**Background**
A research agency is sending thirteen instruments into the solar wind, far from any planet. It needs an uncrewed, spin-stabilised, cylindrical space probe to carry, power and steer them. The instruments come late and from several institutes, so each must be exchangeable without dismantling the frame.

**Goals**
- Carry eleven instruments, each of two boxes of 130 x 186 x 70 mm and up to 3.6 kg. Detectors look out square to the spin axis.
- Hold two sensors, 36 mm across, 24 mm long and 0.1 kg each, at least 1.9 m from the axis.
- Spin at 19.75 rpm. Give the radio experiment two crossed antennas in the spin plane, at least 90 m tip to tip, and one along the axis, at least 15 m.
- Supply 28 V and 173 W, averaged over a turn with the Sun square to the axis.
- Send at 2.2 GHz with 5 W, in a beam all round the spin plane.
- Stay steerable after one leaking fuel line or valve.

**Constraints**
- One probe a year.
- Dry mass 390 kg. The launch site loads 89 kg of hydrazine, which must not freeze (2 °C).
- Launcher: clamp-band flange 488 mm across with a 15 degree ramp, 460 mm pilot bore, and two 6 mm shear pins on a radius of 236 mm. The adapter holds it 600 mm above its deck.
- Fairing: 2.2 m clear diameter; the stowed probe is at most 3.7 m tall.
- Launch loads: 12 g along the axis, 2 g across, and 10 g locally on light outboard parts.
- Ground handling: 100 N sideways at the tip of any sensor support or of the 2.2 GHz antenna.
- Balance: centre of mass within 1 mm of the spin axis, axis of greatest inertia within 0.1 degrees.
- Cost aim: EUR 2 million for the made pieces, tooling included, without instruments and bought equipment.

**Design reasoning**

**What the spin decides**

Spin at 19.75 rpm is 2.07 rad/s. It steadies the probe, sweeps the detectors round the sky and can hold long antennas straight. It also wants the mass far out and near one plane. So I put a shelf at mid-height, carried by a central tube, with equipment above and below it near the rim.

The body is a twelve-sided drum, 1,770 mm across corners and 1,950 mm high. A round drum needs curved cells and curved panels. Eight flat sides would work, but their output dips 5 % below its average as they turn; with twelve it dips 2 %. Twelve also divides evenly among four wires and four booms. Two rings of twelve 33 W facets give 24 x 33/pi = 252 W on average. The pods' cut-outs take that to about 250 W. Cheaper cells of 23 W a facet would give about 174 W, and a loss of only 3 % would leave 169 W.

The band between the rings is for the instruments. Each box has its own milled tray, stacked on tie rods behind a cover. Four screws free a cover and its panel, and open a bay about 320 mm wide between the uprights. A late instrument then costs one bay's work.

**Carrying 12 g into a 488 mm ring**

The adapter is narrow, so the load path is too: separation ring, bulkhead, foot ring, and a thrust tube of 480 x 3 mm. I take 521 kg fuelled, for reasons that come at the end. At 12 g that is 61.3 kN on 4,495 mm² of tube, or 14 MPa. Bending at 2 g adds about 12 MPa. The total of 26 MPa is modest even for 5052 sheet softened by welding.

Eight struts of 25 x 1.5 mm prop the shelf at a radius of 740 mm. If they alone carried 300 kg at 12 g, each would see 6 kN; a pin-ended strut 707 mm long buckles at 10.4 kN.

At the launcher joint I allow 3 g across. With the centre of mass about 0.65 m up, plain bending asks 1.9 kN of the worst of 48 M6 screws. Prying roughly doubles that, to an estimated 3.7 kN, against 6 kN of preload. Both ends of the drum are closed 420 mm inside its rims, so the adapter reaches up into it.

At one probe a year and this cost aim, moulds and dies are out. Most of the frame is laser-cut and folded sheet, sawn tube and bar. Rows of holes in the uprights and ring bars, pockets 5 mm deep in the bulkheads, and openings in the tray floors, where a unit's own case closes them, save 10 kg. The shelf is routed from plate in four quadrants with a thin bonded skin. A honeycomb shelf would be lighter, but it needs a potted insert at every screw. I accepted the weight, but the dry-mass target doesn't allow it.

**Antennas that spin can hold, and one that it can't**

In the spin plane a wire needs no stiffness. An 8 mm wire of 18.4 g/m, 49 m out, pulls 0.0184 x 4.28 x (49²/2 + 49 x 0.86) = 98 N at its root, and about 102 N with its tip. Four wires span 99.7 m.

The torque at the spool peaks on the second layer: 90 N x 51 mm = 4.6 N m. The motor gives 0.6 N m through two 4:1 stages at 80 %, or 7.7 N m, and its brake holds 14 N m. The spool takes eight layers of fourteen turns, 50 m in all. A wire this thick would pile up unguided, so a self-reversing screw lays one wire width a turn.

Along the axis a wire would hang slack. There I use a beryllium-copper strip that lies flat on its reel and curls into a 28 mm tube, 7 m each way. These two reels share the motor, wheels, pinions and driver board of the wire reels, which spares a second design. The tubes are slender: I estimate that they whirl at 24 rpm, only a fifth above the spin.

**Booms that fold past the jets**

The two sensors sit on booms hinged at a radius of 940 mm and 1,210 mm long. Two more booms with plain end masses balance them. Folded up, a boom would stand about 430 mm past the upper rim, with its end mass unsupported. Folded down, it meets a cradle on the lower solar ring, 1,020 mm from its hinge. Each hinge is rolled by 3.75 degrees, so that the stowed boom lies between the thrusters' plumes.

With 100 N at the tip, the 20 x 2.5 mm rod sees 65 N m where it leaves its reducer: 122 MPa in 6061-T6. At the hinge the moment is 121 N m. A taper pin 46.5 mm behind the hinge takes it as 2.6 kN, or 33 MPa in shear. Bending governs: 2,600 N x 5.5 mm puts 146 MPa on the 10 mm pin, and 316 stainless yields at about 205.

A spring starts the boom out. Spin adds 3.5 N m at the start (0.86 kg m x 4.28 x 0.94 m) and more on the way, and a damper slows it. A toe on the boom's tail pushes the sprung pin back, so that it latches without power. A quarter-turn key holds the rod in its cradle against rubber with about 300 N; 10 g on the boom asks about 85 N.

**Fuel on the ground and under spin**

One round tank for 128 litres would be 625 mm across, too wide for the tube, and the axial reels need that space. Eight tanks of 16 litres stand round it, leaning 45 degrees. Each outlet is then the lowest point on the ground and the outermost under spin. At 21 bar the 2 mm titanium cone sees 2.1 x 118/(2 x cos 40) = 162 MPa, against a yield of about 275 MPa.

The system is split in two. Each half has four tanks, a filter, a latch valve and six 18 N thrusters on its own side of the drum. If one half leaks behind its latch valve, it is shut; if it leaks ahead of it, its tanks drain. Either way the other half can still spin, tilt and push the probe, though no longer in balanced pairs. Axial and spin jets are canted 30 degrees outward, just over the nozzle's half angle of 28, to spare the cells. That leaves 18 x cos 30 = 15.6 N along the drum.

**Radio, wiring and building it**

A red truss and two spun cones lift the 2.2 GHz antenna clear of the drum. Twelve aluminium beads on a laminate mast form six dipoles, 106 mm apart, fed in phase. 100 N at the mast's top puts 64 N m on its 40 x 4 mm tube, or 17 MPa.

A ring harness runs above and below the shelf, with a junction block at each instrument bay. Each sensor's lead has slack inside the fold of its hinge.

Assembly goes outward: tube, struts and shelf; lower trays and wire reels; tanks, boom roots and upper trays; then the bulkheads with the axial reels, the uprights and the facets. Fuel lines are welded and leak-tested while both ends and the band are open. Booms, covers, closures and tower follow.

**Check against the brief**

- Instruments: met. All 22 boxes have trays, detectors look out through ports, and the sensors sit at 2.15 m.
- Antennas: lengths met, 99.7 m and 16.8 m; the axial tubes' whirling speed is to be tested.
- Spin: met; a pair of spin jets gives 2 x 15.6 N x 0.88 m = 27 N m. The wires, far more than the drum, set the need: 3,240 kg m² x 2.07 rad/s = 6,700 N m s, or about 250 s of firing and 4 kg of fuel.
- Power: met. Pods and cradles throw shadows on six facets. If those six gave nothing at all, the other eighteen would still give 18 x 33/pi = 189 W on average, or 180 W after the regulator's loss of at most 5 %. The more efficient cells cost more, and four shunt foils of 65 W must be able to take all 250 W when nothing draws it.
- Radio: the transponders give 5 W; the beam is to be tested.
- One leak: met, with coarser control.
- Dry mass: missed. My tally is about 432 kg against 390 kg; without the holes, pockets and openings it would be 442 kg. The routed shelf, at 48 kg, is the first place to save. As a honeycomb panel I estimate it at 17 kg: 11 of skins, 2 of core and 4 of inserts and potting. That would still leave some 11 kg too much. Before release the panel's inserts and edges must be worked out and the rest found elsewhere, until a new tally shows 390 kg. The model doesn't have the honeycomb panel or those further savings yet.
- Fairing and adapter: met. Stowed, the probe is 1.97 m across the boom sensors (limit 2.2) and 3.36 m tall (limit 3.7), and the boom tips hang 473 mm below the separation face, which stands 600 mm above the deck. The ring has the 488 mm flange, 15 degree ramp, 460 mm bore and two 6 mm pin holes at 236 mm.
- Launch loads: the tube, struts and launcher joint have margin by the sums above; the whole frame is to be tested. At 10 g the boom's cradle has margin too; the pods, facets and ports must still be worked out.
- 100 N at the tips: the boom, latch and mast sections hold; the cones' flat tops are to be tested.
- Balance: to be tested on a spin table, with six brass trim weights.
- Freezing: to be tested. A pod loses an estimated 4.7 W against a 5 W heater, which is thin. The pods need a stronger foil, which isn't in the model yet, and the losses of the tanks and lines must be set against their 2 W each and 10 W of tape before release.
- Cost: not costed. Laser, brake, saw and lathe work and the shared reel parts serve it, but the made pieces and tooling must be priced against the EUR 2 million before anything is ordered.

Two more trade-offs are mine. The nearest plume clears a stowed boom by only about one degree. That stays open: in a vacuum some gas spreads wider than the nozzle's cone, so its heat and push on boom and cells must be worked out, and the jet turned or a shield added if they are too great. The thruster chambers and the plates that hold their catalyst run at 800 °C, where 316 stainless loses most of its strength, so both are of nickel alloy 625, which costs more and is slower to turn.

design.py (build123d, millimetres) builds the pieces and their assembly, and ends with product, the parts list, where each made piece names the folder of its shop programs. Its other words: bodies: what moves as one, the first standing still; joins: how the copies of a body hold; joints: a tree, each at 0 in the pose drawn; stops: copies that meet at the end of a range; couples: gears, screws, belts and cables; springs: their two ends; cables: drawn only; order: each copy with the way it comes from, and how far; show: about six seconds of the product at work; stands: false if it is held, hung or bolted down; spins: how it spins; yearly: how many are made in a year; spec: the ratings, loads, sizes and flows of such a product; drives: what moves each axis; tools: tool points with their payload; balances: it walks, flies, swims or balances; tolerances: datums, sizes and fits that matter, by piece. Part 1 of 6:

FILE: design.py
import math
from collections import namedtuple

from build123d import *


# ---------------------------------------------------------------- geometry in numbers

def sin(angle):
    return math.sin(math.radians(angle))


def cos(angle):
    return math.cos(math.radians(angle))


def tan(angle):
    return math.tan(math.radians(angle))


def turned(angle, x, y=0):
    """The point (x, y) turned about the origin."""
    return x * cos(angle) - y * sin(angle), x * sin(angle) + y * cos(angle)


def moved(point, angle, length):
    return point[0] + length * cos(angle), point[1] + length * sin(angle)


def bearing_of(start, end):
    return math.degrees(math.atan2(end[1] - start[1], end[0] - start[0]))


def four(x, y):
    return [(-x, -y), (x, -y), (x, y), (-x, y)]


# ---------------------------------------------------------------- sizes
# Heights count from the drum's lower rim. An apothem is the distance of a facet from the spin axis.
# An outline of a turned piece lists (radius, z) or (radius, z, chamfer).

PITCH = {2.5: 0.45, 3: 0.5, 4: 0.7, 5: 0.8, 6: 1, 6.35: 0.706, 8: 1.25, 10: 1, 12: 1.75, 16: 1}  # M10 and M16 are fine; 6.35 is an SMA jack's 1/4-36 UNS
CLEAR = {2.5: 2.9, 3: 3.4, 4: 4.5, 5: 5.5, 6: 6.6, 8: 9}
CAP_HEAD = {2.5: 4.5, 3: 5.5, 4: 7, 5: 8.5, 6: 10, 8: 13}  # ISO 4762
BUTTON_HEAD = {3: (5.7, 1.65), 4: (7.6, 2.2), 5: (9.5, 2.75)}  # ISO 7380
SUNK_HEAD = 2.24  # ISO 10642, in diameters
LEAD_IN, LOOSE, SEAL_T = 0.5, 5, 1  # the loose hole lets a panel be set to its neighbours on its M4 screws
DOWEL_D, DOWEL_L, SHORT_DOWEL_L = 4, 16, 10  # ISO 2338, in reamed holes

# Drum
DRUM_Z = 2685  # the lower rim above the tip of the lower antenna
FACET = 30
OUTER = 855
WALL = 830
TIER = 650
HEIGHT = 3 * TIER
RECESS = 420
CORNERS = range(0, 360, FACET)
FACETS = [corner + FACET // 2 for corner in CORNERS]
WIRE_CORNERS = (0, 90, 180, 270)
BOOM_FACETS = (45, 135, 225, 315)
POD_FACETS = (135, 315)
SENSOR_FACETS = (45, 225)
COVER_FACETS = [az for az in FACETS if az not in BOOM_FACETS]
QUADRANT_FACETS = FACETS[:3]
HALF_FACET = WALL * tan(FACET / 2)

# Frame
CLOSURE_T, CLOSURE_BORE, CLOSURE_VENT = 0.6, 560, (790, 24)
BLANKET_BORE, BLANKET_APOTHEM, BLANKET_T = 624, 808, 4  # the insulation lines both closures
SHUNT_FOIL, SHUNT_R, SHUNT_LEAD = (300, 300, 0.3), 560, (680, 120)  # the upper closure radiates the cells' spare power
FRAME_LOW, FRAME_HIGH = RECESS + CLOSURE_T, HEIGHT - RECESS - CLOSURE_T
UPRIGHT_T, UPRIGHT_BEND, UPRIGHT_LEG, UPRIGHT_SCREW = 4, 5, 62, 190
INNER = WALL - UPRIGHT_T
WIRE_SLOT = (12, 656, 694)  # along each leg, from, to
UPRIGHT_HOLE, UPRIGHT_HOLE_Z = 32, [*range(500, 600, 40), *range(770, 950, 40), *range(1020, 1200, 40), 1260, *range(1370, 1470, 40)]  # they save weight between the screws
RING_BAR = (430, 15, 20)
RING_HOLE, RING_HOLE_T = 12, [-164, -148, *range(-112, 113, 16), 148, 164]
RING_Z = (FRAME_LOW + RING_BAR[2] / 2, FRAME_HIGH - RING_BAR[2] / 2)
CLOSURE_SCREW, CLOSURE_INNER_R = 130, 297
CLOSURE_INNER_AZ = (15, 75)
EIGHTHS = [22.5 + 45 * k for k in range(8)]  # midway between the tanks
TUBE_D, TUBE_T, TUBE_SEAM, TUBE_WAY, TUBE_WAY_Z = 480, 3, 22.5, 30, (900, 1060)
TUBE_WAYS = [(az, z) for az in EIGHTHS[1::4] for z in TUBE_WAY_Z]
BULKHEAD_D, BULKHEAD_T, BULKHEAD_SCREW_R, COAX_WAY = 620, 8, 262, (0, 125)
BULKHEAD_POCKET, BULKHEAD_POCKETS = (100, 5), [turned(az, 150) for az in (0, 45, 135, 180, 225, 315)]  # on the inside; two sides stay whole for the sockets and the adapter's springs
HOIST_R, HOIST_THREAD, HOIST_HOLE = 293, 12, 14  # four threads in each end ring, for the hoist's eye bolts and the dolly's screws
TUBE_RING_T, FOOT_RING_T, FOOT_RING_BORE = 8, 12, 420  # the tube stands on the foot ring, and is welded to it inside and outside
TUBE_LOW, TUBE_HIGH = FRAME_LOW + BULKHEAD_T, FRAME_HIGH - BULKHEAD_T
TUBE_FOOT = TUBE_LOW + FOOT_RING_T
SHELF_LOW, SHELF_SKIN_T, SHELF_T, SHELF_SEAM = 972, 1, 20, 0.4
SHELF_HIGH = SHELF_LOW + SHELF_SKIN_T + SHELF_T
SHELF_MID = SHELF_HIGH - SHELF_T / 2
SHELF_SCREW_R, SHELF_WAY, SHELF_NOTCH = 280, (470, 40), (54, 82, 44)
CELL_PITCH, CELL_RIB, CELL_FLOOR, CELL_LEAST, CELL_VENT = 64, 2, 2, 11, 2
STRUT_D, STRUT_WALL, STRUT_FOOT_R, STRUT_HEAD_R = 25, 1.5, 264, 740
STRUT_AZ = [az for az in CORNERS if az not in WIRE_CORNERS]
STRUT_PAD, STRUT_PAD_SCREW = (50, 84, 8), 31
STRUT_RISE = SHELF_LOW - STRUT_PAD[2] - TUBE_FOOT
VENT = 3
# One row of M6 screws beside the wall draws ring, bulkhead and foot ring together: 3 g sideways asks 3.7 kN of the worst, whose preload is 6 kN. Two dowels centre the ring.
SEPARATION_SCREW_R, SEPARATION_SCREW_COUNT, SEPARATION_T, SEPARATION_DOWEL = 222, 48, 10, (8, 24)
SEPARATION_SCREWS = [turned(360 * (k + 0.5) / SEPARATION_SCREW_COUNT, SEPARATION_SCREW_R) for k in range(SEPARATION_SCREW_COUNT)]
SEPARATION_DOWELS = [turned(az, SEPARATION_SCREW_R) for az in (0, 180)]
# The ring stands under the tube's wall. Its Marman flange has the clamp band's ramp of 15 degrees, a pilot bore for the adapter's shear lip and holes for two shear pins;
# the adapter's springs push on the bulkhead inside it.
BAND_RAMP, SHEAR_PIN = 15, (236, 6, 5)  # the pins: radius, diameter, depth
SEPARATION_RING = [(208, 0, 0.5), (236, 0, 0.5), (236, 24 - 8 * tan(BAND_RAMP)), (244, 24), (244, 30, 0.5), (230, 30, 0.5), (230, 26), (228, 26),
                   (228, SEPARATION_T), (208, SEPARATION_T, 0.5)]

# Solar rings and band
SOLAR_T, SOLAR_SKIN_T, CELLS_T, SOLAR_GAP = 0.8, 0.3, 1.5, 0.4
SOLAR_DEPTH = OUTER - WALL - CELLS_T
PAN_HALF, RIM_HALF = HALF_FACET - SOLAR_GAP, (OUTER - CELLS_T) * tan(FACET / 2) - SOLAR_GAP
SKIN_HALF, CELL_BORDER = RIM_HALF - SOLAR_SKIN_T * tan(FACET / 2), 2  # the glass ends inside its skin, 4.6 from the next facet's
# At both rims a cleat in each corner ties a facet to the next, by screws in potted inserts, so that the twelve stand as one shell
CLEAT_T, CLEAT_BEND, CLEAT_LEG, CLEAT_H, CLEAT_SCREW, CLEAT_EDGE, RIM_INSERT = 3, 4, 36, 36, 200, 20, (11, 12)
RIM_INSERTS = [(x, TIER - CLEAT_EDGE) for x in (-CLEAT_SCREW, CLEAT_SCREW)]
SOLAR_SCREWS = [(x, y) for x in (-UPRIGHT_SCREW, UPRIGHT_SCREW) for y in (30, 190)]  # from the edge at the band
SOLAR_ACCESS, SOLAR_LEAD, LEAD_HOLE = 11, (-120, 130), 5
PANEL_T, PANEL_H, PANEL_WINDOW, BOOM_HOLE = 2, TIER - 1, (300, 440, 30), 47
BAND_MID = HEIGHT / 2
PANEL_SCREWS = [(side * t, y) for t, y in ((181, -245), (175, 245)) for side in (-1, 1)]  # the lower pair is wider, so that a cover goes on one way only
COVER, COVER_T, COVER_STANDOFF = (380, 540, 16), 1.5, 15
COVER_FACE = WALL + PANEL_T + COVER_STANDOFF + COVER_T
PORT_HOLE, APERTURE = 36.3, 20
PORT_L, HEAD_L = 50, 12
PORT = [(APERTURE / 2, -26, 0.5), (18, -26, 1), (18, 0), (24, 0), (24, PORT_L, 2), (APERTURE / 2, PORT_L, 1)]
# A port of laminate carries an omni antenna in its mouth, and is open behind for the plug
HEAD_PORT = [(15, -4, 0.5), (18, -4, 1), (18, 0), (24, 0), (24, PORT_L, 2), (APERTURE / 2, PORT_L, 0.5), (APERTURE / 2, PORT_L - HEAD_L), (8, PORT_L - HEAD_L), (8, 34), (15, 34)]
HEAD_MOUNT_D = 24
SIGHT_PORT = [(HEAD_MOUNT_D / 2 + 1, -4, 0.5), (18, -4, 1), (18, 0), (24, 0), (24, PORT_L, 2), (HEAD_MOUNT_D / 2 + 1, PORT_L, 1)]  # it comes off with its cover, and touches no sensor

# Equipment trays
TRAY, TRAY_WALL, TRAY_CORNER, TRAY_POCKET_R, LID_T = (150, 200, 75), 3, 8, 30, 2
TRAY_OPENING, TRAY_OPENINGS = 80, [(20, -46), (20, 46)]  # in the floor, where the unit's own case closes it
TIE_RODS, TIE_DEPTH, TIE_END = {"Tie rod": 2, "Long tie rod": 3}, 10, 10  # the trays that each holds; its length in the shelf, and beyond the stack
TIE_ROD_L = {name: TIE_DEPTH + count * TRAY[2] + TIE_END for name, count in TIE_RODS.items()}
TRAY_SCREW = (TRAY[0] / 2 - TRAY_CORNER, TRAY[1] / 2 - TRAY_CORNER)
STACK_R, SERVICE_R, APERTURE_Z, SOCKET_Z = 745, 675, 50, 40
SOCKET_HOLE, JACKS, JACK_Z, JACK_L, JACK_HOLE = 16.5, (-40, -22, 30), 18, 10, 10  # SMA jacks: transmit, receive, tower antenna
PORT_Z = (SHELF_HIGH + TRAY[2] + APERTURE_Z, SHELF_LOW - TRAY[2] - APERTURE_Z)
MODULE, MODULE_WELL, MODULE_PLUG = (130, 186, 70, 24), (32, 110), (14, 12, 24)  # the well is open above, for the fingers that mate the plugs
HUB_SOCKETS, HUB_WELL, HUB_PLUG = (-48, -16, 16, 48), 124, (20, 24, 12)  # the units that are wired to all others have four sockets
# The Sun sensors and the scanner are pinned to mounts that are dowelled to their trays, so that they keep their surveyed alignment when a cover comes off
HEAD_WALL, HEAD_FLANGE_T, HEAD_SCREW_R, HEAD_PIN = 6, 5, 17, (2, 4, 8)  # the pin: across, deep, off the axis
HEAD_SCREWS, HEAD_DOWEL = [(-HEAD_SCREW_R, 0), (HEAD_SCREW_R, 0)], (0, -HEAD_SCREW_R)
HEAD_MOUNT_L = COVER_FACE + PORT_L - STACK_R - TRAY[0] / 2
HEAD_MOUNT = [(6, -4, 0.5), (9.97, -4, 0.5), (9.97, 0), (22, 0, 0.3), (22, HEAD_FLANGE_T, 0.5), (HEAD_MOUNT_D / 2, HEAD_FLANGE_T), (HEAD_MOUNT_D / 2, HEAD_MOUNT_L, 0.5),
              (APERTURE / 2, HEAD_MOUNT_L, 0.5), (APERTURE / 2, HEAD_MOUNT_L - HEAD_L), (6, HEAD_MOUNT_L - HEAD_L)]
VALVE_BOARD, VALVE_BOARD_SCREW = (90, 110), (40, 50)
VALVE_HALVES, VALVE_PLUG_X = {"A": 24, "B": -24}, 36  # each half has its own circuit, plugs and socket
BOARD_T, BOARD_STANDOFF, PLUG_TOP = 1.6, 5, 7.3
TRIM_WEIGHT = (280, 15, 10)
DAMPER_AT, DAMPER_TUBE = (765, -140), (25, 1.5, 400)  # the nutation damper is half filled with silicone oil through its cap
DAMPER_END = [(0, 0), (12.5, 0, 0.5), (12.5, 22), (10.85, 22), (10.85, 28, 0.5), (0, 28)]

# Tanks and feed
# The tanks lean, so that the outlet is the lowest point on the ground and the outermost under spin, and the gas port stays dry.
TANK_R, TANK_T, TANK_CENTRE, TANK_Z, TANK_CROWN, TANK_HOLE = 154, 2, 430, 1197, 40, 72
TANK_AZ, TANK_TILT, TANK_TAPER, TANK_BEND = range(0, 360, 45), 45, 40, 5
DOME_H = math.sqrt(TANK_R ** 2 - TANK_CROWN ** 2)
CONE_H = TANK_R / sin(TANK_TAPER) - TANK_CROWN / tan(TANK_TAPER)
# Thick caps spread the supports' loads; each is welded inside and outside before the girth is closed
BOSS_L, BOSS_R, GAS_PORT_Z, OUTLET_L, OUTLET_R, FUEL_PORT_Z, SPIGOT = 38, 12, -13, 62, 14, 44, (16, 14)
TANK_BOSS = [(0, -BOSS_L), (BOSS_R, -BOSS_L, 0.5), (BOSS_R, -9), (42, -3), (42, 0), (35.85, 0), (35.85, TANK_T, 0.5), (2, TANK_T), (2, -15), (0, -15)]
TANK_OUTLET = [(35, -TANK_T), (35.85, -TANK_T), (35.85, 0), (42, 0), (42, 3), (OUTLET_R, 36), (OUTLET_R, OUTLET_L, 0.5), (7.95, OUTLET_L), (7.95, OUTLET_L + SPIGOT[1], 1),
               (0, OUTLET_L + SPIGOT[1]), (0, 48), (10, 48), (10, 28)]
TANK_FOOT = moved((TANK_CENTRE, TANK_Z), -TANK_TILT, CONE_H + TANK_T + OUTLET_L)
TANK_HEAD = moved((TANK_CENTRE, TANK_Z), 180 - TANK_TILT, DOME_H + TANK_T + BOSS_L)
TANK_BRACKET, TANK_BRACKET_BACK, TANK_BRACKET_SCREW, TANK_PIN = (50, 35), 657, (645, 18), (5, 7)  # the pin: across, and how far down the spigot
STAY_W, STAY_T, STAY_BEND, STAY_FOOT, STAY_END, STAY_SCREWS = 40, 5, 6, 52, 14, (-20, -42)  # the stay bends as the tank swells
STAY_L = (TANK_HEAD[0] - TUBE_D / 2 - STAY_T) / sin(TANK_TILT)
STAY_Z = TANK_HEAD[1] - STAY_L * cos(TANK_TILT)
HEATER_Z, HEATER_T = (130, 170), 0.3
MANIFOLD, MANIFOLD_R, GALLERY_R, GALLERY_Z, GALLERY = (45, 90, 30), 659, 667, 13, (9, 72)
LATCH_PORT, GAUGE_PORT, LINE_STUD, LINE_STUB = -22, 18, 11, 20
FILTER, LATCH_VALVE, GAUGE = (22, 72), (32, 82), (20, 67)
SERVICE_Z, FILL_T, VENT_T, SERVICE_L = 820, -110, 110, 50  # the fill and vent valves are worked from outside the pod panel
FUEL_LINE, BRANCH_LINE = 6.35, 3.2

# Thruster pods
POD, POD_T, POD_BASE_T, POD_SCREW, POD_COVER_SCREW = (140, 85, 60), 1, 6, (58, 30), 44
POD_BASE = (POD[0] - 2 * POD_T - 0.4, POD[1] - 2 * POD_T - 0.4)
POD_Z = {"upper": 2 * TIER + POD[1] / 2, "middle": 985, "lower": POD[1] / 2}
POD_SPACER, VALVE_WAY = (8, 25), 18  # spacers carry a pod through its facet, clear of the cells
# Under its blanket a pod loses 4.7 W at 10 C, with no Sun; a foil of 5 W on its base makes that up
POD_BLANKET_T, POD_FOIL, POD_FOIL_Y, POD_BUSH_L = 1.5, (30, 16, 0.5), 28, 34
POD_LEAD = {"upper": (36, -28), "middle": (-36, -28), "lower": (36, -28)}
BLOCK_W, BLOCK_T, BACK_SCREW = 30, 16, (11, 7)
RADIAL = {"upper": (-38, -24), "middle": (38, -24)}  # the pair's torques cancel, and the middle jet passes the stowed boom
POD_WINDOW = (RADIAL["middle"][0], RADIAL["middle"][1] + 2, 30, 22)
# Each thruster looks through a window over the cover's edge, which begins so far ahead of a canted block
WINDOW_W, WINDOW_AHEAD, WINDOW_DOWN = 36, 19, {"radial": 6, "axial": 20, "spin": 32}
# Axial and spin thrusters are canted outward by more than the nozzle's half angle, so that their jets clear the cells
CANT, CANT_RISE, CANT_BACK, CANT_FRONT, CANT_PORT, FOOT_SCREW = 30, 22, -12, 8, -7, 11.5
BED_D, BED_L, BED_PLATE_T, BED_HOLES = 15.8, 26, 1, (9, 5, 2.2)
BED_Z = (10, 10 + BED_PLATE_T + BED_L)
BED_HEATER = (18.05, 19.6, 14, 34)  # bore, outside, from, to: its sheath is tacked to the empty chamber, and it brings the bed to 100 C before a firing
FLANGE_Z, FLANGE_T, STANDOFF_R, VALVE_D, VALVE_L, VALVE_STUB = BED_Z[1] - 1, 3, 12, 14, 26, 25
THROAT_Z, THRUSTER_L = FLANGE_Z + 6, FLANGE_Z + 17
STANDOFFS, STANDOFF_D, STANDOFF_L = [turned(az, STANDOFF_R) for az in (90, 210, 330)], 4, FLANGE_Z + FLANGE_T + 1  # the chamber's flange slides on them as it grows hot
SHIELD_R, SHIELD_T, SHIELD_BEND, SHIELD_LOW, NOZZLE_HOLE = 16, 0.5, 1, 6, 18
# The canted thrusters of each pod: x and y of the block's face, and the way of the jet
SIDE_JETS = {"upper": [(0, -10, 90)], "middle": [], "lower": [(29, 0, 0), (-29, 0, 180), (0, 10, 270)]}
INJECTOR_SEAT = 3.5
ORIFICE = 0.6  # meters 8 g/s at 21 bar, which gives 9 bar at the throat and 18 N
INJECTOR = [(0.8, -6), (1.72, -6, 0.3), (1.72, 0), (2.5, 0), (2.5, 1), (1.72, 1), (1.72, 5), (9, 5, 0.3), (9, 8), (7.95, 8), (7.95, 10, 0.3), (7, 10), (7, 9),
            (ORIFICE / 2, 9), (ORIFICE / 2, 7.5), (0.8, 7.5)]  # the collar stops on the block while it is brazed
CHAMBER = [(8, 8), (9, 8), (9, FLANGE_Z), (15.5, FLANGE_Z, 0.3), (15.5, FLANGE_Z + FLANGE_T, 0.3), (7.5, FLANGE_Z + FLANGE_T), (4, THROAT_Z), (8, THRUSTER_L),
           (7, THRUSTER_L), (2, THROAT_Z + 1.5), (2, THROAT_Z - 1), (7, BED_Z[1] + BED_PLATE_T), (8, BED_Z[1] + BED_PLATE_T)]

# Tower
TRUSS_T, TRUSS_FOOT, TRUSS_HEAD = 8, (195, 275), (135, 228)
SKIN_T, SKIN_BEND = 2, 6
TRUSS_LOW, TRUSS_HIGH = FRAME_HIGH + TRUSS_T, HEIGHT - 2 * SKIN_T - TRUSS_T
LEG, LEG_R = (22, 2), (254, 178)
BRACE, BRACE_FOOT, BRACE_HEAD, BRACE_APART = (16, 1.5), (180, -125), (126, 95), 18
# The skins overlap under the flanges, and button screws draw them together
BASE_FLANGE, BASE_SCREW_R = (540, 60, 408), 216  # across, skirt, bore
MID_FLANGE, MID_SCREW_R, MID_Z = (480, 25, 298), 159, 2285
LOWER_CONE = (195, 175, MID_Z - HEIGHT, 228, 100)  # inside radius at foot and top, height, rim radius, bore
TOWER_TOP = 2625
UPPER_CONE = (139, 75, TOWER_TOP - (MID_Z - 2 * SKIN_T), 170, 90)
CONE_SLOPE = (UPPER_CONE[0] - UPPER_CONE[1]) / (UPPER_CONE[2] - 2 * SKIN_T)
TOP_FLANGE_Z, TOP_FLANGE_H, TOP_FLANGE_WEB = 2580, 25, 8
TOP_FLANGE_R = UPPER_CONE[1] + (TOWER_TOP - SKIN_T - TOP_FLANGE_Z - TOP_FLANGE_H) * CONE_SLOPE + SKIN_T * math.hypot(1, CONE_SLOPE) + 0.05
TOP_FLANGE = [(152, 0, 0.5), (160, 0, 2), (160, TOP_FLANGE_H, 2), (TOP_FLANGE_R, TOP_FLANGE_H),
              (TOP_FLANGE_R + TOP_FLANGE_WEB * CONE_SLOPE, TOP_FLANGE_H - TOP_FLANGE_WEB), (152, TOP_FLANGE_H - TOP_FLANGE_WEB)]
MAST_D, MAST_WALL, MAST_SEAT, MAST_SCREW_R, MAST_FLANGE_T = 40, 4, 35, 58, 8
# The mast is built and wired on the bench, and goes up through the cone's bore, which the foot's pilot fills
MAST_PILOT = UPPER_CONE[4] / 2 - 0.2
MAST_FOOT = [(18.5, -40, 1), (30, -40, 1), (30, -MAST_FLANGE_T), (65, -MAST_FLANGE_T, 0.5), (65, 0, 0.5), (MAST_PILOT, 0), (MAST_PILOT, SKIN_T, 0.5), (20.15, SKIN_T, 0.5),
             (20.15, -MAST_SEAT), (18.5, -MAST_SEAT)]
# A laminate bush in each end of the tube clamps the upper antenna against whirling; the foot's metal stays 4 behind their bores
MAST_BUSH_T = 2
MAST_BUSH = [(14.15, -18, 1), (15.85, -18, 0.5), (15.85, 0), (MAST_D / 2, 0, 0.3), (MAST_D / 2, MAST_BUSH_T, 0.5), (14.15, MAST_BUSH_T, 1)]
# The beads are the S-band array: each pair is a fat dipole, fed across the laminate ring between the two, and their hollows choke it off from the next pair.
# Six dipoles in phase, 106 or 0.78 of a wavelength apart, give the pancake beam.
BEADS, BEAD_PITCH, BEAD_GAP, BEAD_R, BEAD_END_R, BEAD_LAND = 12, 53, 5, 42, 32, 12
BEAD_H = BEAD_PITCH - BEAD_GAP
BEAD_ROUND = (((BEAD_H - BEAD_LAND) / 2) ** 2 + (BEAD_R - BEAD_END_R) ** 2) / (2 * (BEAD_R - BEAD_END_R))
BEAD_BORE, BEAD_HOLLOW, BEAD_WEB = 40.3, 58, 5
MAST_RING = [(27, 0), (BEAD_END_R, 0), (BEAD_END_R, BEAD_GAP), (BEAD_HOLLOW / 2 - 0.1, BEAD_GAP), (BEAD_HOLLOW / 2 - 0.1, BEAD_GAP + 3, 0.5), (27, BEAD_GAP + 3)]
BEAD_WEB_TOP = (BEAD_H + BEAD_WEB) / 2
FEED_R, FEED_AZ, FEED_HOLE, FEED_WAY, FERRULE_H = 24.5, range(-30, 330, 60), 3.5, 5.5, 4
# The divider is a ring that hangs under the foot on three pillars, with a jack below each feed; its two inputs go to feed-throughs in the upper bulkhead
DIVIDER, DIVIDER_JACK_R, DIVIDER_INPUTS, PILLAR_L = (124, 44, 14), 42, (105, 75), 70
PILLARS = [turned(az, 54) for az in (0, 120, 240)]
SMA_D, SMA_HOLE, SMA_ENDS, FEED_THROUGHS = 6.35, 6.5, (-16, 9), [(x, COAX_WAY[1]) for x in (-14, 14)]
MAST_TOP, MAST_LOW = TOWER_TOP + BEADS * BEAD_PITCH, TOWER_TOP - SKIN_T - MAST_SEAT + MAST_BUSH_T
MAST_L = MAST_TOP - MAST_BUSH_T - MAST_LOW

# Booms; z runs outward from the hinge pin, x points down
BOOM_Z, HINGE_R, BOOM_L, BOOM_FOLD = 1150, 940, 1210, 90
BOOM_SKEW = 3.75  # each hinge is rolled about its boom, which so stows between the cones of the jets
BRACKET_R, BRACKET, BRACKET_WALL, BRACKET_RIB, BRACKET_FOOT, CLEVIS_SEAT = 815, (90, 200, 56), 10, 8, 16, 30
BRACKET_SCREWS = [(r, t) for r in (772, 796) for t in (-22, 22)]
CLEVIS_BACK, CLEVIS_FLANGE, CLEVIS_SCREW_R = BRACKET_R - HINGE_R, 8, 31
CLEVIS_DOWELS = [turned(az, CLEVIS_SCREW_R) for az in (90, 270)]  # they clock the hinge to 0.3 at the cradle
CLEVIS = [(11, CLEVIS_BACK - 5, 0.5), (14.97, CLEVIS_BACK - 5, 0.5), (14.97, CLEVIS_BACK), (38, CLEVIS_BACK, 0.5), (38, CLEVIS_BACK + CLEVIS_FLANGE, 0.5),
          (22.5, CLEVIS_BACK + CLEVIS_FLANGE), (22.5, 16, 1), (0, 16), (0, -70), (11, -70)]
FORK, FORK_FLOOR, TONGUE, TONGUE_R, SHOULDER = 30, -18.25, 16, 18, 24
# The tongue's tail swings into a slot and stops on its floor; the latch pin's taper then seats in the tail's end without play.
# A toe passes under the pin, and its ramp pushes the pin back on to the tail's round end, so that a boom latches without power
TAIL, TAIL_HALF, TAIL_ROOT, TAIL_PLAY, TAIL_SLOT = 50, 9, 15, 0.05, (16.6, 55, 4)  # the slot: width, end, corner radius
TOE, TOE_BACK, TOE_WINDOW, RAMP_END = (18, -37), -34.5, (22, 26.5), 6  # the window: width, start
TOE_FILLET, TOE_RELIEF_D = 4.5, 6.5  # a drilled relief lets the toe be drawn back in its window until the tail is off the pin
TOE_RELIEF = (TAIL_HALF + TOE_FILLET / 2, TOE_BACK + TOE_FILLET / 2)
LATCH_D, LATCH_TIP, LATCH_DEPTH, LATCH_STROKE, PULLER_THREAD = 10, 8.8, 7, 10, 16
HINGE_PIN_D, BUSH_D, BUSH_L = 14, 16, 6
HINGE_PIN = [(0, -21), (6.985, -21, 0.5), (6.985, 21, 0.5), (0, 21)]
PULLER_NOSE, PULLER_BACK = -TAIL - 2, CLEVIS[-1][1] - 62
KNUCKLE = [(LATCH_D / 2, -TAIL), (20, -TAIL), (20, 36), (17.85, 36), (17.85, 76, 1), (0, 76), (0, 10 - TAIL), (LATCH_TIP / 2, 10 - TAIL), (LATCH_TIP / 2, LATCH_DEPTH - TAIL)]
SPRING_WIRE, SPRING_R, SPRING_TURNS, SPRING_PITCH, SPRING_Y, SPRING_LEGS, SPRING_PRELOAD = 1.2, 11.5, 3, 1.25, 13.4, (24, 30), 20
SPRING_HOLE, DAMPER_PEG, DAMPER_D = 3, 13, 35
SPRING_SEAT = -SPRING_R + (SPRING_HOLE - SPRING_WIRE) / 2
SPRING_ARBOR = [(7.125, 0, 0.3), (9.5, 0, 0.3), (9.5, 6.7, 0.3), (7.125, 6.7, 0.3)]
BOOM_TUBE, BOOM_ROD = (40, 2, 36, 540), (20, 2.5, 505, BOOM_L + 2)
REDUCER = [(10.125, 505, 0.5), (17.85, 505, 1), (17.85, 540), (20, 540), (20, 545), (12, 556), (10.125, 556)]
BOOM_PINS, BOOM_PIN_D = {"root": 56, "step": 522, "tip": BOOM_L - 10}, 5
HINGE_LEAD_X, BOOM_LEAD_Z, SENSOR_LEAD = 27, 110, 10  # the lead hangs inside the fold, where stowing slackens it
ROD_SEAT = BOOM_ROD[0] + 0.25
BOOM_TIP = [(0, -40), (25, -40, 3), (25, 40, 3), (0, 40)]
SENSOR, SENSOR_CAN = (36, 24), [(0, -40), (25, -40, 3), (25, 40, 3), (18.05, 40, 0.5), (18.05, 16), (0, 16)]
# For launch each rod lies in a cradle near the lower rim. A key enters a slot in the rod with 1.25 to spare on each side, or 15 degrees.
# A quarter turn runs the ramps under its head up the rod's bore, and draws the rod 0.5 into a rubber pad: 300 N of preload, which also push the boom off when the key opens
KEY_AT, CRADLE_D, SADDLE, KEY_D, KEY_HEAD, KEY_SLOT, KEY_TURN, KEY_RAMP = 1020, 20, HINGE_R - WALL, 11, 4.5, (16, 7), 90, 0.8
PAD, PAD_SQUEEZE = (11.5, 19, 3), 0.5  # bore, outside, thickness
TROUGH_R, CRADLE_TOP = BOOM_ROD[0] / 2 + PAD[2] - PAD_SQUEEZE, SADDLE - 8
CRADLE_DROP, CRADLE_T = turned(-BOOM_SKEW, KEY_AT)
# One dowel clocks the actuator to the cradle and the cradle to its facet
RELEASE_D, RELEASE_L, RELEASE_PILOT, RELEASE_FLANGE, KEY_PIN = 22, 55, (16, 8), (44, 3), (2, 10, 4)  # the pin: across, long, its z
RELEASE_SEAT, RELEASE_SCREW_R, CRADLE_DOWEL_END = -12, 16, 1.5
RELEASE_SCREWS, CRADLE_DOWEL = [(-RELEASE_SCREW_R, 0), (RELEASE_SCREW_R, 0)], (0, RELEASE_SCREW_R)
CRADLE = [(RELEASE_PILOT[0] / 2, RELEASE_SEAT, 0.5), (RELEASE_FLANGE[0] / 2, RELEASE_SEAT, 0.5), (RELEASE_FLANGE[0] / 2, 0), (CRADLE_D / 2, 0), (CRADLE_D / 2, CRADLE_TOP),
          (5.55, CRADLE_TOP, 0.5), (5.55, -3.5), (RELEASE_PILOT[0] / 2, -3.5)]
KEY_GRIP = SADDLE - math.sqrt((BOOM_ROD[0] / 2 - BOOM_ROD[1]) ** 2 - (KEY_D / 2 - KEY_RAMP) ** 2)
CRADLE_KEY = [(2.5, -2.5, 0.3), (KEY_D / 2, -2.5, 0.3), (KEY_D / 2, SADDLE - 14), (KEY_HEAD / 2, SADDLE - 14), (KEY_HEAD / 2, KEY_GRIP), (KEY_D / 2, KEY_GRIP, KEY_RAMP),
              (KEY_D / 2, SADDLE - 2, 1), (0, SADDLE - 2), (0, 10), (2.5, 10)]

# Antennas
WIRE_D, WIRE_DROOP, WIRE_L, WIRE_OUT = 8, 30, 49000, 5420
WIRE_PASS = (885, 661)  # where the wire clears the lower solar ring
ELEMENT_D, ELEMENT_L, UPPER_END = 28, 7000, 4580
TIP_L, TIP_GRIP = {"wire": 30, "axial": 12}, {"wire": 20, "axial": 10}  # the tips are potted on with epoxy
WIRE_TIP = [(WIRE_D / 2, 0), (6, 0, 0.5), (6, TIP_L["wire"], 2), (0, TIP_L["wire"]), (0, TIP_GRIP["wire"]), (WIRE_D / 2, TIP_GRIP["wire"])]
# Tabs on the strip's edges interlock as it curls, so that the element is a closed tube that can't twist; with a cap of 5 g it whirls at 24 rpm, a fifth above the spin
ELEMENT_TIP = [(ELEMENT_D / 2, 0, 0.5), (16, 0, 0.5), (16, TIP_L["axial"], 1), (0, TIP_L["axial"]), (0, TIP_GRIP["axial"]), (ELEMENT_D / 2, TIP_GRIP["axial"])]

# Deployers; the spool is the origin, the antenna leaves along x, the gears lie on +z
PLATE_IN, PLATE_T, PLATE_MARGIN = 66, 8, 10
PLATE_OUT = PLATE_IN + PLATE_T
GEAR_MODULE, PINION_TEETH, WHEEL_TEETH, BACKLASH = 1.5, 18, 72, 0.12
STAGE = WHEEL_TEETH / PINION_TEETH
SPOOL = (0, 0)
CENTRES = GEAR_MODULE * (PINION_TEETH + WHEEL_TEETH) / 2
LAY = moved(SPOOL, -35, CENTRES)
MOTOR = moved(LAY, -55, CENTRES)
ROLLER = {kind: moved(LAY, angle, GEAR_MODULE * WHEEL_TEETH) for kind, angle in (("wire", 35), ("axial", 20))}  # the strip passes 14 above its roller
ROLLER_R, BACKUP_R, NIP = 25, 12, WIRE_D - 1.2
EXIT_Y = ROLLER["wire"][1] + ROLLER_R + NIP / 2
BACKUP = (ROLLER["wire"][0], EXIT_Y + NIP / 2 + BACKUP_R)
# The level wind: an idler passes the spool's turns to a self-reversing screw, whose carriage moves the wire's eye by one wire a turn, to and fro
TRAVERSE_AZ, TRAVERSE_D, TRAVERSE_NUT, CARRIAGE_T, CARRIAGE_Z = 40, 18, 26, 17, 45
IDLER, TRAVERSE = (moved(SPOOL, TRAVERSE_AZ, k * CENTRES) for k in (1, 2))
EYE, EYE_D, EYE_BORE, EYE_L, CARRIAGE_ROD = (13, -30), 14, 10, 16, (18, 26)  # from the screw's axis
CARRIAGE = [(5, -41), (21, -41), (27, 35), (8, 35), (-17, 8), (-17, -6), (-6, -17), (5, -17)]
GUIDE_ROD = (TRAVERSE[0] + CARRIAGE_ROD[0], TRAVERSE[1] + CARRIAGE_ROD[1])
# Three rollers in foam sleeves keep the springy strip tight on its reel; they are squeezed by 3 when it is full and by 1 when 7 m are out
HOLD_DOWN_R, HOLD_DOWN_AZ, HOLD_DOWN_SLEEVE = 59, (0, 115, 245), (23.6, 46, -47, 47)
IDLE_ROLLERS = {"wire": [BACKUP], "axial": [turned(az, HOLD_DOWN_R) for az in HOLD_DOWN_AZ]}
BUSHED, STUB_AXLES = {"wire": [ROLLER["wire"], TRAVERSE], "axial": [ROLLER["axial"]]}, {"wire": [LAY, IDLER], "axial": [LAY]}
GEAR_Z, WHEEL_W, HUB_L, HUB_R, SHAFT_D, FLAT = PLATE_OUT + 3, 8, 8, 14, 15, 7
OUTER_GEAR_Z = GEAR_Z + WHEEL_W + HUB_L + 1
ROLLER_FLAT = (GEAR_Z + WHEEL_W, GEAR_Z + WHEEL_W + HUB_L)
LAY_FLAT, SPOOL_PIN = (ROLLER_FLAT[0], ROLLER_FLAT[1] - 0.5), (4, 24, OUTER_GEAR_Z - HUB_L / 2)  # the pin: across, long, its z
WHEEL_TIP, PINION_TIP = GEAR_MODULE * (WHEEL_TEETH + 2) / 2, GEAR_MODULE * (PINION_TEETH + 2) / 2
WHEEL = [(SHAFT_D / 2, 0, 0.5), (WHEEL_TIP, 0), (WHEEL_TIP, WHEEL_W), (HUB_R, WHEEL_W), (HUB_R, WHEEL_W + HUB_L, 0.5), (SHAFT_D / 2, WHEEL_W + HUB_L, 0.5)]
WHEEL_HOLES = (6, 32, 22)  # count, radius, diameter
MOTOR_PINION = [(3, 0, 0.3), (PINION_TIP, 0), (PINION_TIP, WHEEL_W), (8, WHEEL_W), (8, 16, 0.5), (3, 16, 0.3)]
LAY_END = ROLLER_FLAT[1] + 10
LAY_PINION = [(4, PLATE_OUT + 1.5, 0.3), (7.49, PLATE_OUT + 1.5, 0.5), (7.49, ROLLER_FLAT[1]), (PINION_TIP, ROLLER_FLAT[1]), (PINION_TIP, LAY_END), (4, LAY_END, 0.3)]
AXLE_FLANGE, AXLE_RECESS, AXLE_SCREW_R = PLATE_IN + 4, 30.4, 11
LAY_AXLE = [(0, PLATE_IN - 0.5), (15, PLATE_IN - 0.5, 0.5), (15, AXLE_FLANGE, 0.3), (4.98, AXLE_FLANGE), (4.98, PLATE_OUT + 1.2, 0.3), (3.98, PLATE_OUT + 1.2),
            (3.98, LAY_END + 0.2), (3, LAY_END + 0.2), (3, LAY_END + 1), (3.98, LAY_END + 1), (3.98, LAY_END + 3.5, 0.5), (0, LAY_END + 3.5)]
BEARING = (15, 24, 5)  # 6802
# The wire lies in eight layers of fourteen turns, 11 inside the rims, and presses the flanges apart; three turns remain on the core when it is all out
SPOOL_HALF, FLANGE_R, STUB_D = 60, 114, 8
CORE_R, SPOOL_FLANGE_T, SPOOL_SCREW_R = {"wire": 39, "axial": 36}, {"wire": 3, "axial": 2}, {"wire": 32, "axial": 25}
CORE_HOLES, FLANGE_HOLES, ANCHOR_Z, JOURNAL_END = (3, 22, 18), (8, 66, 36), -42, PLATE_IN + BEARING[2]
SPOOL_CORE = {kind: [(STUB_D / 2, -JOURNAL_END, 0.3), (7.505, -JOURNAL_END, 0.5), (7.505, -PLATE_IN), (8.75, -PLATE_IN), (8.75, -SPOOL_HALF), (r, -SPOOL_HALF, 0.5),
                     (r, SPOOL_HALF, 0.5), (8.75, SPOOL_HALF), (8.75, PLATE_IN), (7.505, PLATE_IN), (7.505, JOURNAL_END), (7.49, JOURNAL_END + 0.5),
                     (7.49, OUTER_GEAR_Z + WHEEL_W, 0.5), (0, OUTER_GEAR_Z + WHEEL_W), (0, ANCHOR_Z + 4), (STUB_D / 2, ANCHOR_Z + 4)] for kind, r in CORE_R.items()}
WIRE_PACK_R, STRIP_PACK_R, STRIP_W = CORE_R["wire"] + 8 * WIRE_D, 39, 96
TRAVERSE_HALF, TAPE_PACK_R = SPOOL_HALF - WIRE_D / 2, ROLLER_R + 0.5
# A bar in a slot clamps the strip's root to its core, and another the tape's end to its reel; the screws pass through both
CLAMP_BAR, CLAMP_SLOT, CLAMP_SCREWS = (3, 10, STRIP_W), (4.5, 11), (-30, 0, 30)
STRIP_CHEEK = STRIP_W / 2 + 0.5 - SPOOL_HALF  # the strip's flanges reach over the core to within 0.5 of its edges
STRIP_FLANGE = [(8.85, 0), (CORE_R["axial"] + 0.1, 0), (CORE_R["axial"] + 0.1, STRIP_CHEEK, 0.3), (46, STRIP_CHEEK, 1), (46, SPOOL_FLANGE_T["axial"], 0.5),
                (8.85, SPOOL_FLANGE_T["axial"])]
WIRE_RATE, STRIP_RATE = math.radians(71), math.radians(38)  # mm a degree at the mean winding radius; it falls as a reel empties
ROLLER_SHAFT = [(STUB_D / 2, 0.5 - PLATE_OUT, 0.3), (7.48, 0.5 - PLATE_OUT, 0.5), (7.48, PLATE_IN - 5), (11, PLATE_IN - 5), (11, PLATE_IN - 1.5), (7.48, PLATE_IN - 1.5),
                (7.48, ROLLER_FLAT[1], 0.5), (0, ROLLER_FLAT[1]), (0, 6 - PLATE_IN), (STUB_D / 2, 6 - PLATE_IN)]
# Paying out, the shaft runs fast and the roller slips on its clutch: it keeps the wire taut, or winds up the tape that draws the strip off its reel.
# Taking in, the clutch freewheels.
CLUTCH, CLUTCH_SEAT, CLUTCH_RACE = (15.1, 26, 1.5 - PLATE_IN, 22 - PLATE_IN), 26.2, 19  # bore, outside, from, to
DRIVE_ROLLER = [(CLUTCH_SEAT / 2, 2 - PLATE_IN, 0.5), (ROLLER_R, 2 - PLATE_IN, 1), (ROLLER_R, PLATE_IN - 5.3, 1), (15.25 / 2, PLATE_IN - 5.3, 0.5), (15.25 / 2, CLUTCH[3]),
                (CLUTCH_SEAT / 2, CLUTCH[3])]
BACKUP_ROLLER, BACKUP_PIN = [(4.1, 0.6 - PLATE_IN, 0.5), (BACKUP_R, 0.6 - PLATE_IN, 1), (BACKUP_R, PLATE_IN - 0.6, 1), (4.1, PLATE_IN - 0.6, 0.5)], (8, 140)
BEARING_SEAT, BEARING_FLOAT = BEARING[1] + 0.1, 0.5  # the outer rings are bonded; the plain side's finds its own depth
BEARING_LIP, BUSH_SEAT, AXLE_SEAT, BACKUP_AXLE, MOTOR_RECESS, MOTOR_PILOT = BEARING[1] - 3, SHAFT_D + 2, 10, 8.1, 28.4, 16.25
MOTOR_D, MOTOR_FACE, MOTOR_L, MOTOR_BOSS, MOTOR_SCREW_R = 28, PLATE_IN + 5, 85, 16, 11
UNIT_SCREW, BRAKE = 18, turned(-14, 41)  # the brake bears near the core, where a flange hardly spreads
DRIVER, DRIVER_AT, DRIVER_SCREW = (72, 54), (52, -68), (32, 23)
DRIVER_PLUGS = {"bus": (-10, -21), "switch": (15, -21), "motor": (18, 21)}
POST, POST_SCREW = 20, 35
TIE_POST, GUIDE_POST, MOUTH = (20, -126), (360, EXIT_Y), 426  # from the eye to the guide the wire turns by 13 degrees at most
SPOOL_BACK = 450  # along the wire, from where it clears the solar ring
SPOOL_R = WIRE_PASS[0] - SPOOL_BACK * cos(WIRE_DROOP) - EXIT_Y * sin(WIRE_DROOP)
SPOOL_Z = WIRE_PASS[1] + SPOOL_BACK * sin(WIRE_DROOP) - EXIT_Y * cos(WIRE_DROOP)
HANGER_R = (570, 720)
HANGERS = [turned(WIRE_DROOP, r - SPOOL_R, SHELF_LOW - POST / 2 - SPOOL_Z) for r in HANGER_R]
MOUNT_X, MOUNT_HALF = 265, 75
STAND, MOUNT_ROD = (180, 2, 230), 260  # across, wall, length: it gives the strip 470 in which to curl, so that its edges stretch under 0.8 %
MOUNTS = [(MOUNT_X - POST / 2, EXIT_Y + side * MOUNT_HALF) for side in (-1, 1)]
WIRE_PLATE = [(-22, -18), (10, -132), (110, -110), (GUIDE_POST[0] + 6, 36), (GUIDE_POST[0] + 6, 66), moved(HANGERS[1], WIRE_DROOP, 10), moved(HANGERS[0], WIRE_DROOP, -10)]
AXIAL_PLATE = [(-27, 56), (-27, -56), (10, -132), (110, -110), moved(MOUNTS[0], -90, 10), moved(MOUNTS[1], 90, 10)]
PLATE_WINDOW = {"wire": (236, 76, 120), "axial": (212, EXIT_Y + 22, 56)}
GUIDE_BORE, GUIDE_SEAT, GUIDE_D, BELL_R, BELL_ANGLES = 9, 14, 20, 3 * WIRE_D, (20, WIRE_DROOP + 5)  # both mouths flare further than the wire ever turns
GUIDE_HOLE = 38.3
STRIP_GUIDE = [(26, -72), (29, -72, 0.5), (29, -62), (24, -40), (24, 0), (19, 0), (19, 14, 1), (14.2, 14, 0.5), (14.2, -26)]

# Harness above and below the shelf, and plumbing: radius and height of each ring
HARNESS = {1: (575, SHELF_HIGH), -1: (430, SHELF_LOW)}
JUNCTION = (24, 36, 20)
FUEL_RINGS, GAS_RINGS = [(650, 1058), (650, 1068)], [(262, 1335), (262, 1345)]
RISER = (800, sum(SHELF_NOTCH[:2]) / 2)
TRUNK, BRANCH, LEAD, COAX, FINE, FEED, TAPE, HEATER_LEAD, FEED_CORE, REEL_TAPE = 12, 6, 4, 5, 2.5, 2.2, 1.5, 1.2, 0.5, 0.1


# ---------------------------------------------------------------- features

def section(outline):
    """Half the section of a turned piece, with its chamfers."""
    with BuildSketch(Plane.XZ) as half:
        Polygon(*[point[:2] for point in outline], align=None)
        for r, z, size in (point for point in outline if len(point) == 3):
            chamfer(half.vertices().sort_by_distance((r, z, 0))[0], size)
    return half.sketch


def channel(plane, width, height, t):
    """The section of sheet with two edges folded up on a radius of one thickness."""
    with BuildSketch(plane) as strip:
        Rectangle(width, height, align=(Align.CENTER, Align.MIN))
        fillet(strip.vertices().group_by(Axis.Y)[0], 2 * t)
        with Locations((0, t + height)):
            RectangleRounded(width - 2 * t, 2 * height, t, mode=Mode.SUBTRACT)
    return strip.sketch


def teeth(count, plane):
    """Involute teeth of 20 degrees, the first on +x."""
    pitch_r = GEAR_MODULE * count / 2
    base, tip, root = pitch_r * cos(20), pitch_r + GEAR_MODULE, pitch_r - 1.25 * GEAR_MODULE

    def half(r):
        roll = math.acos(min(base / r, 1))
        return math.degrees((math.pi * GEAR_MODULE / 2 - BACKLASH) / (2 * pitch_r) + tan(20) - math.radians(20) - math.tan(roll) + roll)

    with BuildSketch(plane) as wheel:
        with BuildLine():
            for k in range(count):
                mid, step = 360 * k / count, 360 / count
                for side in (-1, 1):
                    ThreePointArc(*[turned(mid + side * half(r), r) for r in (root, pitch_r, tip)])
                ThreePointArc(*[turned(mid + side * half(tip), tip) for side in (-1, 0, 1)])
                ThreePointArc(turned(mid + half(root), root), turned(mid + step / 2, root), turned(mid + step - half(root), root))
        make_face()
    return wheel.sketch


def facing(origin, normal, x_dir=None):
    return Location(Plane(origin=origin, x_dir=x_dir, z_dir=normal))


def flat(place):
    return place.position.X, place.position.Y


def at_height(z, points):
    return [Pos(x, y, z) for x, y in points]


def from_below(z, points):
    return [facing((x, y, z), (0, 0, -1)) for x, y in points]


def drill(places, d, depth):
    """Holes that go in along -z of each place."""
    with Locations(*places):
        Cylinder(d / 2, depth, align=(Align.CENTER, Align.CENTER, Align.MAX), mode=Mode.SUBTRACT)


def tap(places, d, depth):
    """Blind threads, drilled three pitches deeper."""
    drill(places, d, depth)
    drill(places, round(d - PITCH[d], 2), depth + 3 * PITCH[d])


def sink(places, d, size):
    """Countersinks or lead-in chamfers on holes of diameter d."""
    with Locations(*places):
        Cone(d / 2, d / 2 + size, size, align=(Align.CENTER, Align.CENTER, Align.MAX), mode=Mode.SUBTRACT)


def rod(d, low, high, mode=Mode.ADD):
    with Locations((0, 0, (low + high) / 2)):
        Cylinder(d / 2, high - low, mode=mode)


def round_holes(points, d):
    with Locations(*points):
        Circle(d / 2, mode=Mode.SUBTRACT)


def window(x, y, width, height, radius=4):
    with Locations((x, y)):
        RectangleRounded(width, height, radius, mode=Mode.SUBTRACT)


def make_turned(outline):
    with BuildPart() as piece:
        revolve(section(outline), Axis.Z)
    return piece.part


def make_sleeve(bore, outside, low, high):
    with BuildPart() as sleeve:
        rod(outside, low, high)
        rod(bore, low, high, Mode.SUBTRACT)
    return sleeve.part

def make_leaning_tube(d, wall, run, rise):
    """A vented tube that stands between two level faces."""
    length = math.hypot(run, rise)
    up = (-run / length, 0, rise / length)
    with BuildPart() as tube:
        rod(d, -d, length + d)
        rod(d - 2 * wall, -d, length + d, Mode.SUBTRACT)
        split(bisect_by=Plane(origin=(0, 0, 0), z_dir=up), keep=Keep.TOP)
        split(bisect_by=Plane(origin=(0, 0, length), z_dir=up), keep=Keep.BOTTOM)
        drill([facing((0, d / 2, 50), (0, 1, 0))], VENT, d / 2)
    return tube.part


# ---------------------------------------------------------------- frame

def make_thrust_tube():
    with BuildPart() as tube:
        rod(TUBE_D, TUBE_FOOT, TUBE_HIGH)
        rod(TUBE_D - 2 * TUBE_T, TUBE_FOOT, TUBE_HIGH, Mode.SUBTRACT)
        for d, holes in tube_holes():
            drill([facing((*turned(az, TUBE_D / 2), z), (*turned(az, 1), 0)) for az, z in holes], d, 2 * TUBE_T)
    return tube.part


def tube_holes():
    """Each diameter with its azimuths and heights: the tanks' screws and the cable ways."""
    return [(CLEAR[5], [(az, STAY_Z + x) for az in TANK_AZ for x in STAY_SCREWS]), (TUBE_WAY, TUBE_WAYS)]


def make_tube_ring(screw_r):
    with BuildPart() as ring:
        rod(BULKHEAD_D, 0, TUBE_RING_T)
        rod(TUBE_D + 0.4, 0, TUBE_RING_T, Mode.SUBTRACT)  # play for the rolled tube
        drill(at_height(TUBE_RING_T, [turned(az, screw_r) for az in FACETS]), 6, TUBE_RING_T)
    return ring.part


def hoist_points():
    return [turned(az, HOIST_R) for az in BOOM_FACETS]


def make_end_ring():
    with BuildPart() as ring:
        add(make_tube_ring(BULKHEAD_SCREW_R))
        drill(at_height(TUBE_RING_T, hoist_points()), HOIST_THREAD, TUBE_RING_T)
    return ring.part


def make_foot_ring():
    with BuildPart() as ring:
        with BuildSketch():
            Circle(BULKHEAD_D / 2)
            Circle(FOOT_RING_BORE / 2, mode=Mode.SUBTRACT)
            round_holes([*SEPARATION_SCREWS, *(turned(az, BULKHEAD_SCREW_R) for az in FACETS)], 6)
            round_holes(SEPARATION_DOWELS, SEPARATION_DOWEL[0])
            round_holes(hoist_points(), HOIST_THREAD)
        extrude(amount=FOOT_RING_T)
    return ring.part


def make_shelf_ring():
    return make_tube_ring(SHELF_SCREW_R)


def make_strut():
    return make_leaning_tube(STRUT_D, STRUT_WALL, STRUT_HEAD_R - STRUT_FOOT_R, STRUT_RISE)


def make_strut_pad():
    with BuildPart() as pad:
        with BuildSketch():
            RectangleRounded(*STRUT_PAD[:2], 10)
        extrude(amount=STRUT_PAD[2])
        drill(at_height(STRUT_PAD[2], [(0, -STRUT_PAD_SCREW), (0, STRUT_PAD_SCREW)]), 6, STRUT_PAD[2])
    return pad.part


def quadrant_outline(apothem, seam, corner):
    """Three facets between two seams, with the corners cut back."""
    half = apothem * tan(FACET / 2) - corner
    rim = [turned(az, apothem, side * half) for az in QUADRANT_FACETS for side in (-1, 1)]
    return [(seam, seam), (rim[0][0], seam), *rim, (seam, rim[-1][1])]


def on_seams(r, offset):
    return [(r, offset), (offset, r)]


def tray_screws(az, r):
    return [turned(az, r + x, y) for x, y in four(*TRAY_SCREW)]


def shelf_screws():
    return [*(turned(az, SHELF_SCREW_R) for az in QUADRANT_FACETS), *(turned(az, STRUT_HEAD_R, t) for az in STRUT_AZ[:2] for t in (-STRUT_PAD_SCREW, STRUT_PAD_SCREW))]


def shelf_holes():
    r, t = TANK_BRACKET_SCREW
    left, middle, right = QUADRANT_FACETS
    return {
        6: [*tray_screws(left, STACK_R), *tray_screws(right, STACK_R), *tray_screws(middle, SERVICE_R)],
        5: [*on_seams(r, t), turned(middle, r, t), turned(middle, r, -t)],
        CLEAR[5]: [point for r in HANGER_R for point in on_seams(r, POST_SCREW)],
        CLEAR[6]: [*shelf_screws(), *(turned(middle, *point) for point in BRACKET_SCREWS)],
        CLEAR[8]: [turned(middle, *DAMPER_AT)],
        SHELF_WAY[1]: [turned(az, SHELF_WAY[0]) for az in EIGHTHS[:2]],
    }


def shelf_cells():
    """The honeycomb's cells as (x, y, radius); they shrink to leave metal round each hole and along each edge, and small ones fill the gaps."""
    middle = QUADRANT_FACETS[1]
    keep_out = [(point, d / 2 + 5) for d, points in shelf_holes().items() for point in points]
    keep_out += [(turned(az, INNER - 12, t), 10) for az in QUADRANT_FACETS for t in (-UPRIGHT_SCREW, UPRIGHT_SCREW)]
    keep_out += [((0, 0), TUBE_D / 2 + 6), (turned(middle, INNER - SHELF_NOTCH[2] / 2, sum(SHELF_NOTCH[:2]) / 2), 32)]

    def room(x, y):
        edges = [x - 5, y - 5, *(INNER - 5 - turned(-az, x, y)[0] for az in QUADRANT_FACETS)]
        return math.floor(min((CELL_PITCH - CELL_RIB) / 2, *edges, *(math.dist((x, y), point) - size for point, size in keep_out)))

    comb = [turned(middle, 287 + row * CELL_PITCH * cos(30), (column + row % 2 / 2) * CELL_PITCH) for row in range(14) for column in range(-10, 11)]
    cells = [(x, y, room(x, y)) for x, y in comb if room(x, y) >= CELL_LEAST]
    keep_out += [((x, y), radius + CELL_RIB) for x, y, radius in cells]
    gaps = [(x, y) for x in range(0, INNER, 6) for y in range(0, INNER, 6) if room(x, y) >= CELL_LEAST]
    for x, y in sorted(gaps, key=lambda spot: -room(*spot)):
        if room(x, y) >= CELL_LEAST:
            cells.append((x, y, room(x, y)))
            keep_out.append(((x, y), room(x, y) + CELL_RIB))
    return cells


def shelf_outline(apothem):
    Polygon(*quadrant_outline(apothem, SHELF_SEAM, 6), align=None)
    Circle(TUBE_D / 2 + 5, mode=Mode.SUBTRACT)
    with Locations(Rot(0, 0, QUADRANT_FACETS[1])):
        window(INNER, sum(SHELF_NOTCH[:2]) / 2, 2 * SHELF_NOTCH[2], SHELF_NOTCH[1] - SHELF_NOTCH[0], 11)


def make_shelf_skin():
    with BuildPart() as skin:
        with BuildSketch():
            shelf_outline(INNER - 0.5)
            for d, points in shelf_holes().items():
                round_holes(points, d + 1)
            round_holes([cell[:2] for cell in shelf_cells()], CELL_VENT)
        extrude(amount=SHELF_SKIN_T)
    return skin.part


def make_shelf_quadrant():
    with BuildPart() as shelf:
        with BuildSketch():
            shelf_outline(INNER)
            for d, points in shelf_holes().items():
                round_holes(points, d)
        extrude(amount=SHELF_T)
        with BuildSketch():
            for x, y, radius in shelf_cells():
                with Locations((x, y)):
                    Circle(radius)
        extrude(amount=SHELF_T - CELL_FLOOR, mode=Mode.SUBTRACT)
        tap([facing((*turned(az, INNER, t), SHELF_T / 2), (*turned(az, 1), 0)) for az in QUADRANT_FACETS for t in (-UPRIGHT_SCREW, UPRIGHT_SCREW)], 4, 14)
    return shelf.part


def on_legs(t, heights):
    """Places on the outside of both legs of an upright."""
    return [facing((*turned(side * FACET / 2, WALL, -side * t), z), (*turned(side * FACET / 2, 1), 0)) for side in (-1, 1) for z in heights]


def upright_section(leg, apothems):
    outer, inner = apothems
    return [turned(-FACET / 2, outer, HALF_FACET - leg), (outer / cos(FACET / 2), 0), turned(FACET / 2, outer, leg - HALF_FACET),
            turned(FACET / 2, inner, leg - HALF_FACET), (inner / cos(FACET / 2), 0), turned(-FACET / 2, inner, HALF_FACET - leg)]


def corner_angle(plane, leg, t, bend):
    """The section of an angle that lies inside a corner of the drum."""
    with BuildSketch(plane) as angle:
        Polygon(*upright_section(leg, (WALL, WALL - t)), align=None)
        for apothem, radius in ((WALL, bend + t), (WALL - t, bend)):
            fillet(angle.vertices().sort_by_distance((apothem / cos(FACET / 2), 0, 0))[0], radius)
    return angle.sketch


def make_upright(slotted=False):
    with BuildPart() as upright:
        extrude(corner_angle(Plane.XY.offset(FRAME_LOW), UPRIGHT_LEG, UPRIGHT_T, UPRIGHT_BEND), amount=FRAME_HIGH - FRAME_LOW)
        if slotted:
            with BuildSketch(Plane.XY.offset(WIRE_SLOT[1])):
                Polygon(*upright_section(WIRE_SLOT[0], (WALL + 2, INNER - 2)), align=None)
            extrude(amount=WIRE_SLOT[2] - WIRE_SLOT[1], mode=Mode.SUBTRACT)
        frame_screws = on_legs(UPRIGHT_SCREW, (*RING_Z, SHELF_MID))
        drill(frame_screws, CLEAR[4], UPRIGHT_T)
        sink(frame_screws, CLEAR[4], (4 * SUNK_HEAD - CLEAR[4]) / 2)
        drill(on_legs(UPRIGHT_SCREW, [z for _, y in SOLAR_SCREWS[:2] for z in (TIER - y, 2 * TIER + y)]), 4, UPRIGHT_T)
        drill([place for t, y in PANEL_SCREWS[1::2] for place in on_legs(t, [BAND_MID + y])], 4, UPRIGHT_T)
        drill(on_legs(UPRIGHT_SCREW, UPRIGHT_HOLE_Z), UPRIGHT_HOLE, UPRIGHT_T)
    return upright.part


def make_wire_upright():
    return make_upright(slotted=True)


def make_ring_bar():
    length, width, height = RING_BAR
    with BuildPart() as bar:
        Box(width, length, height)
        drill([facing((width / 2, t, 0), (1, 0, 0)) for t in (-UPRIGHT_SCREW, UPRIGHT_SCREW)], 4, width)
        drill([facing((width / 2, t, 0), (1, 0, 0)) for t in RING_HOLE_T], RING_HOLE, width)
        drill(at_height(height / 2, [(0, -CLOSURE_SCREW), (0, CLOSURE_SCREW)]), 4, height)
    return bar.part


def closure_screws():
    return [*(turned(az, INNER - RING_BAR[1] / 2, t) for az in QUADRANT_FACETS for t in (-CLOSURE_SCREW, CLOSURE_SCREW)), *(turned(az, CLOSURE_INNER_R) for az in CLOSURE_INNER_AZ)]
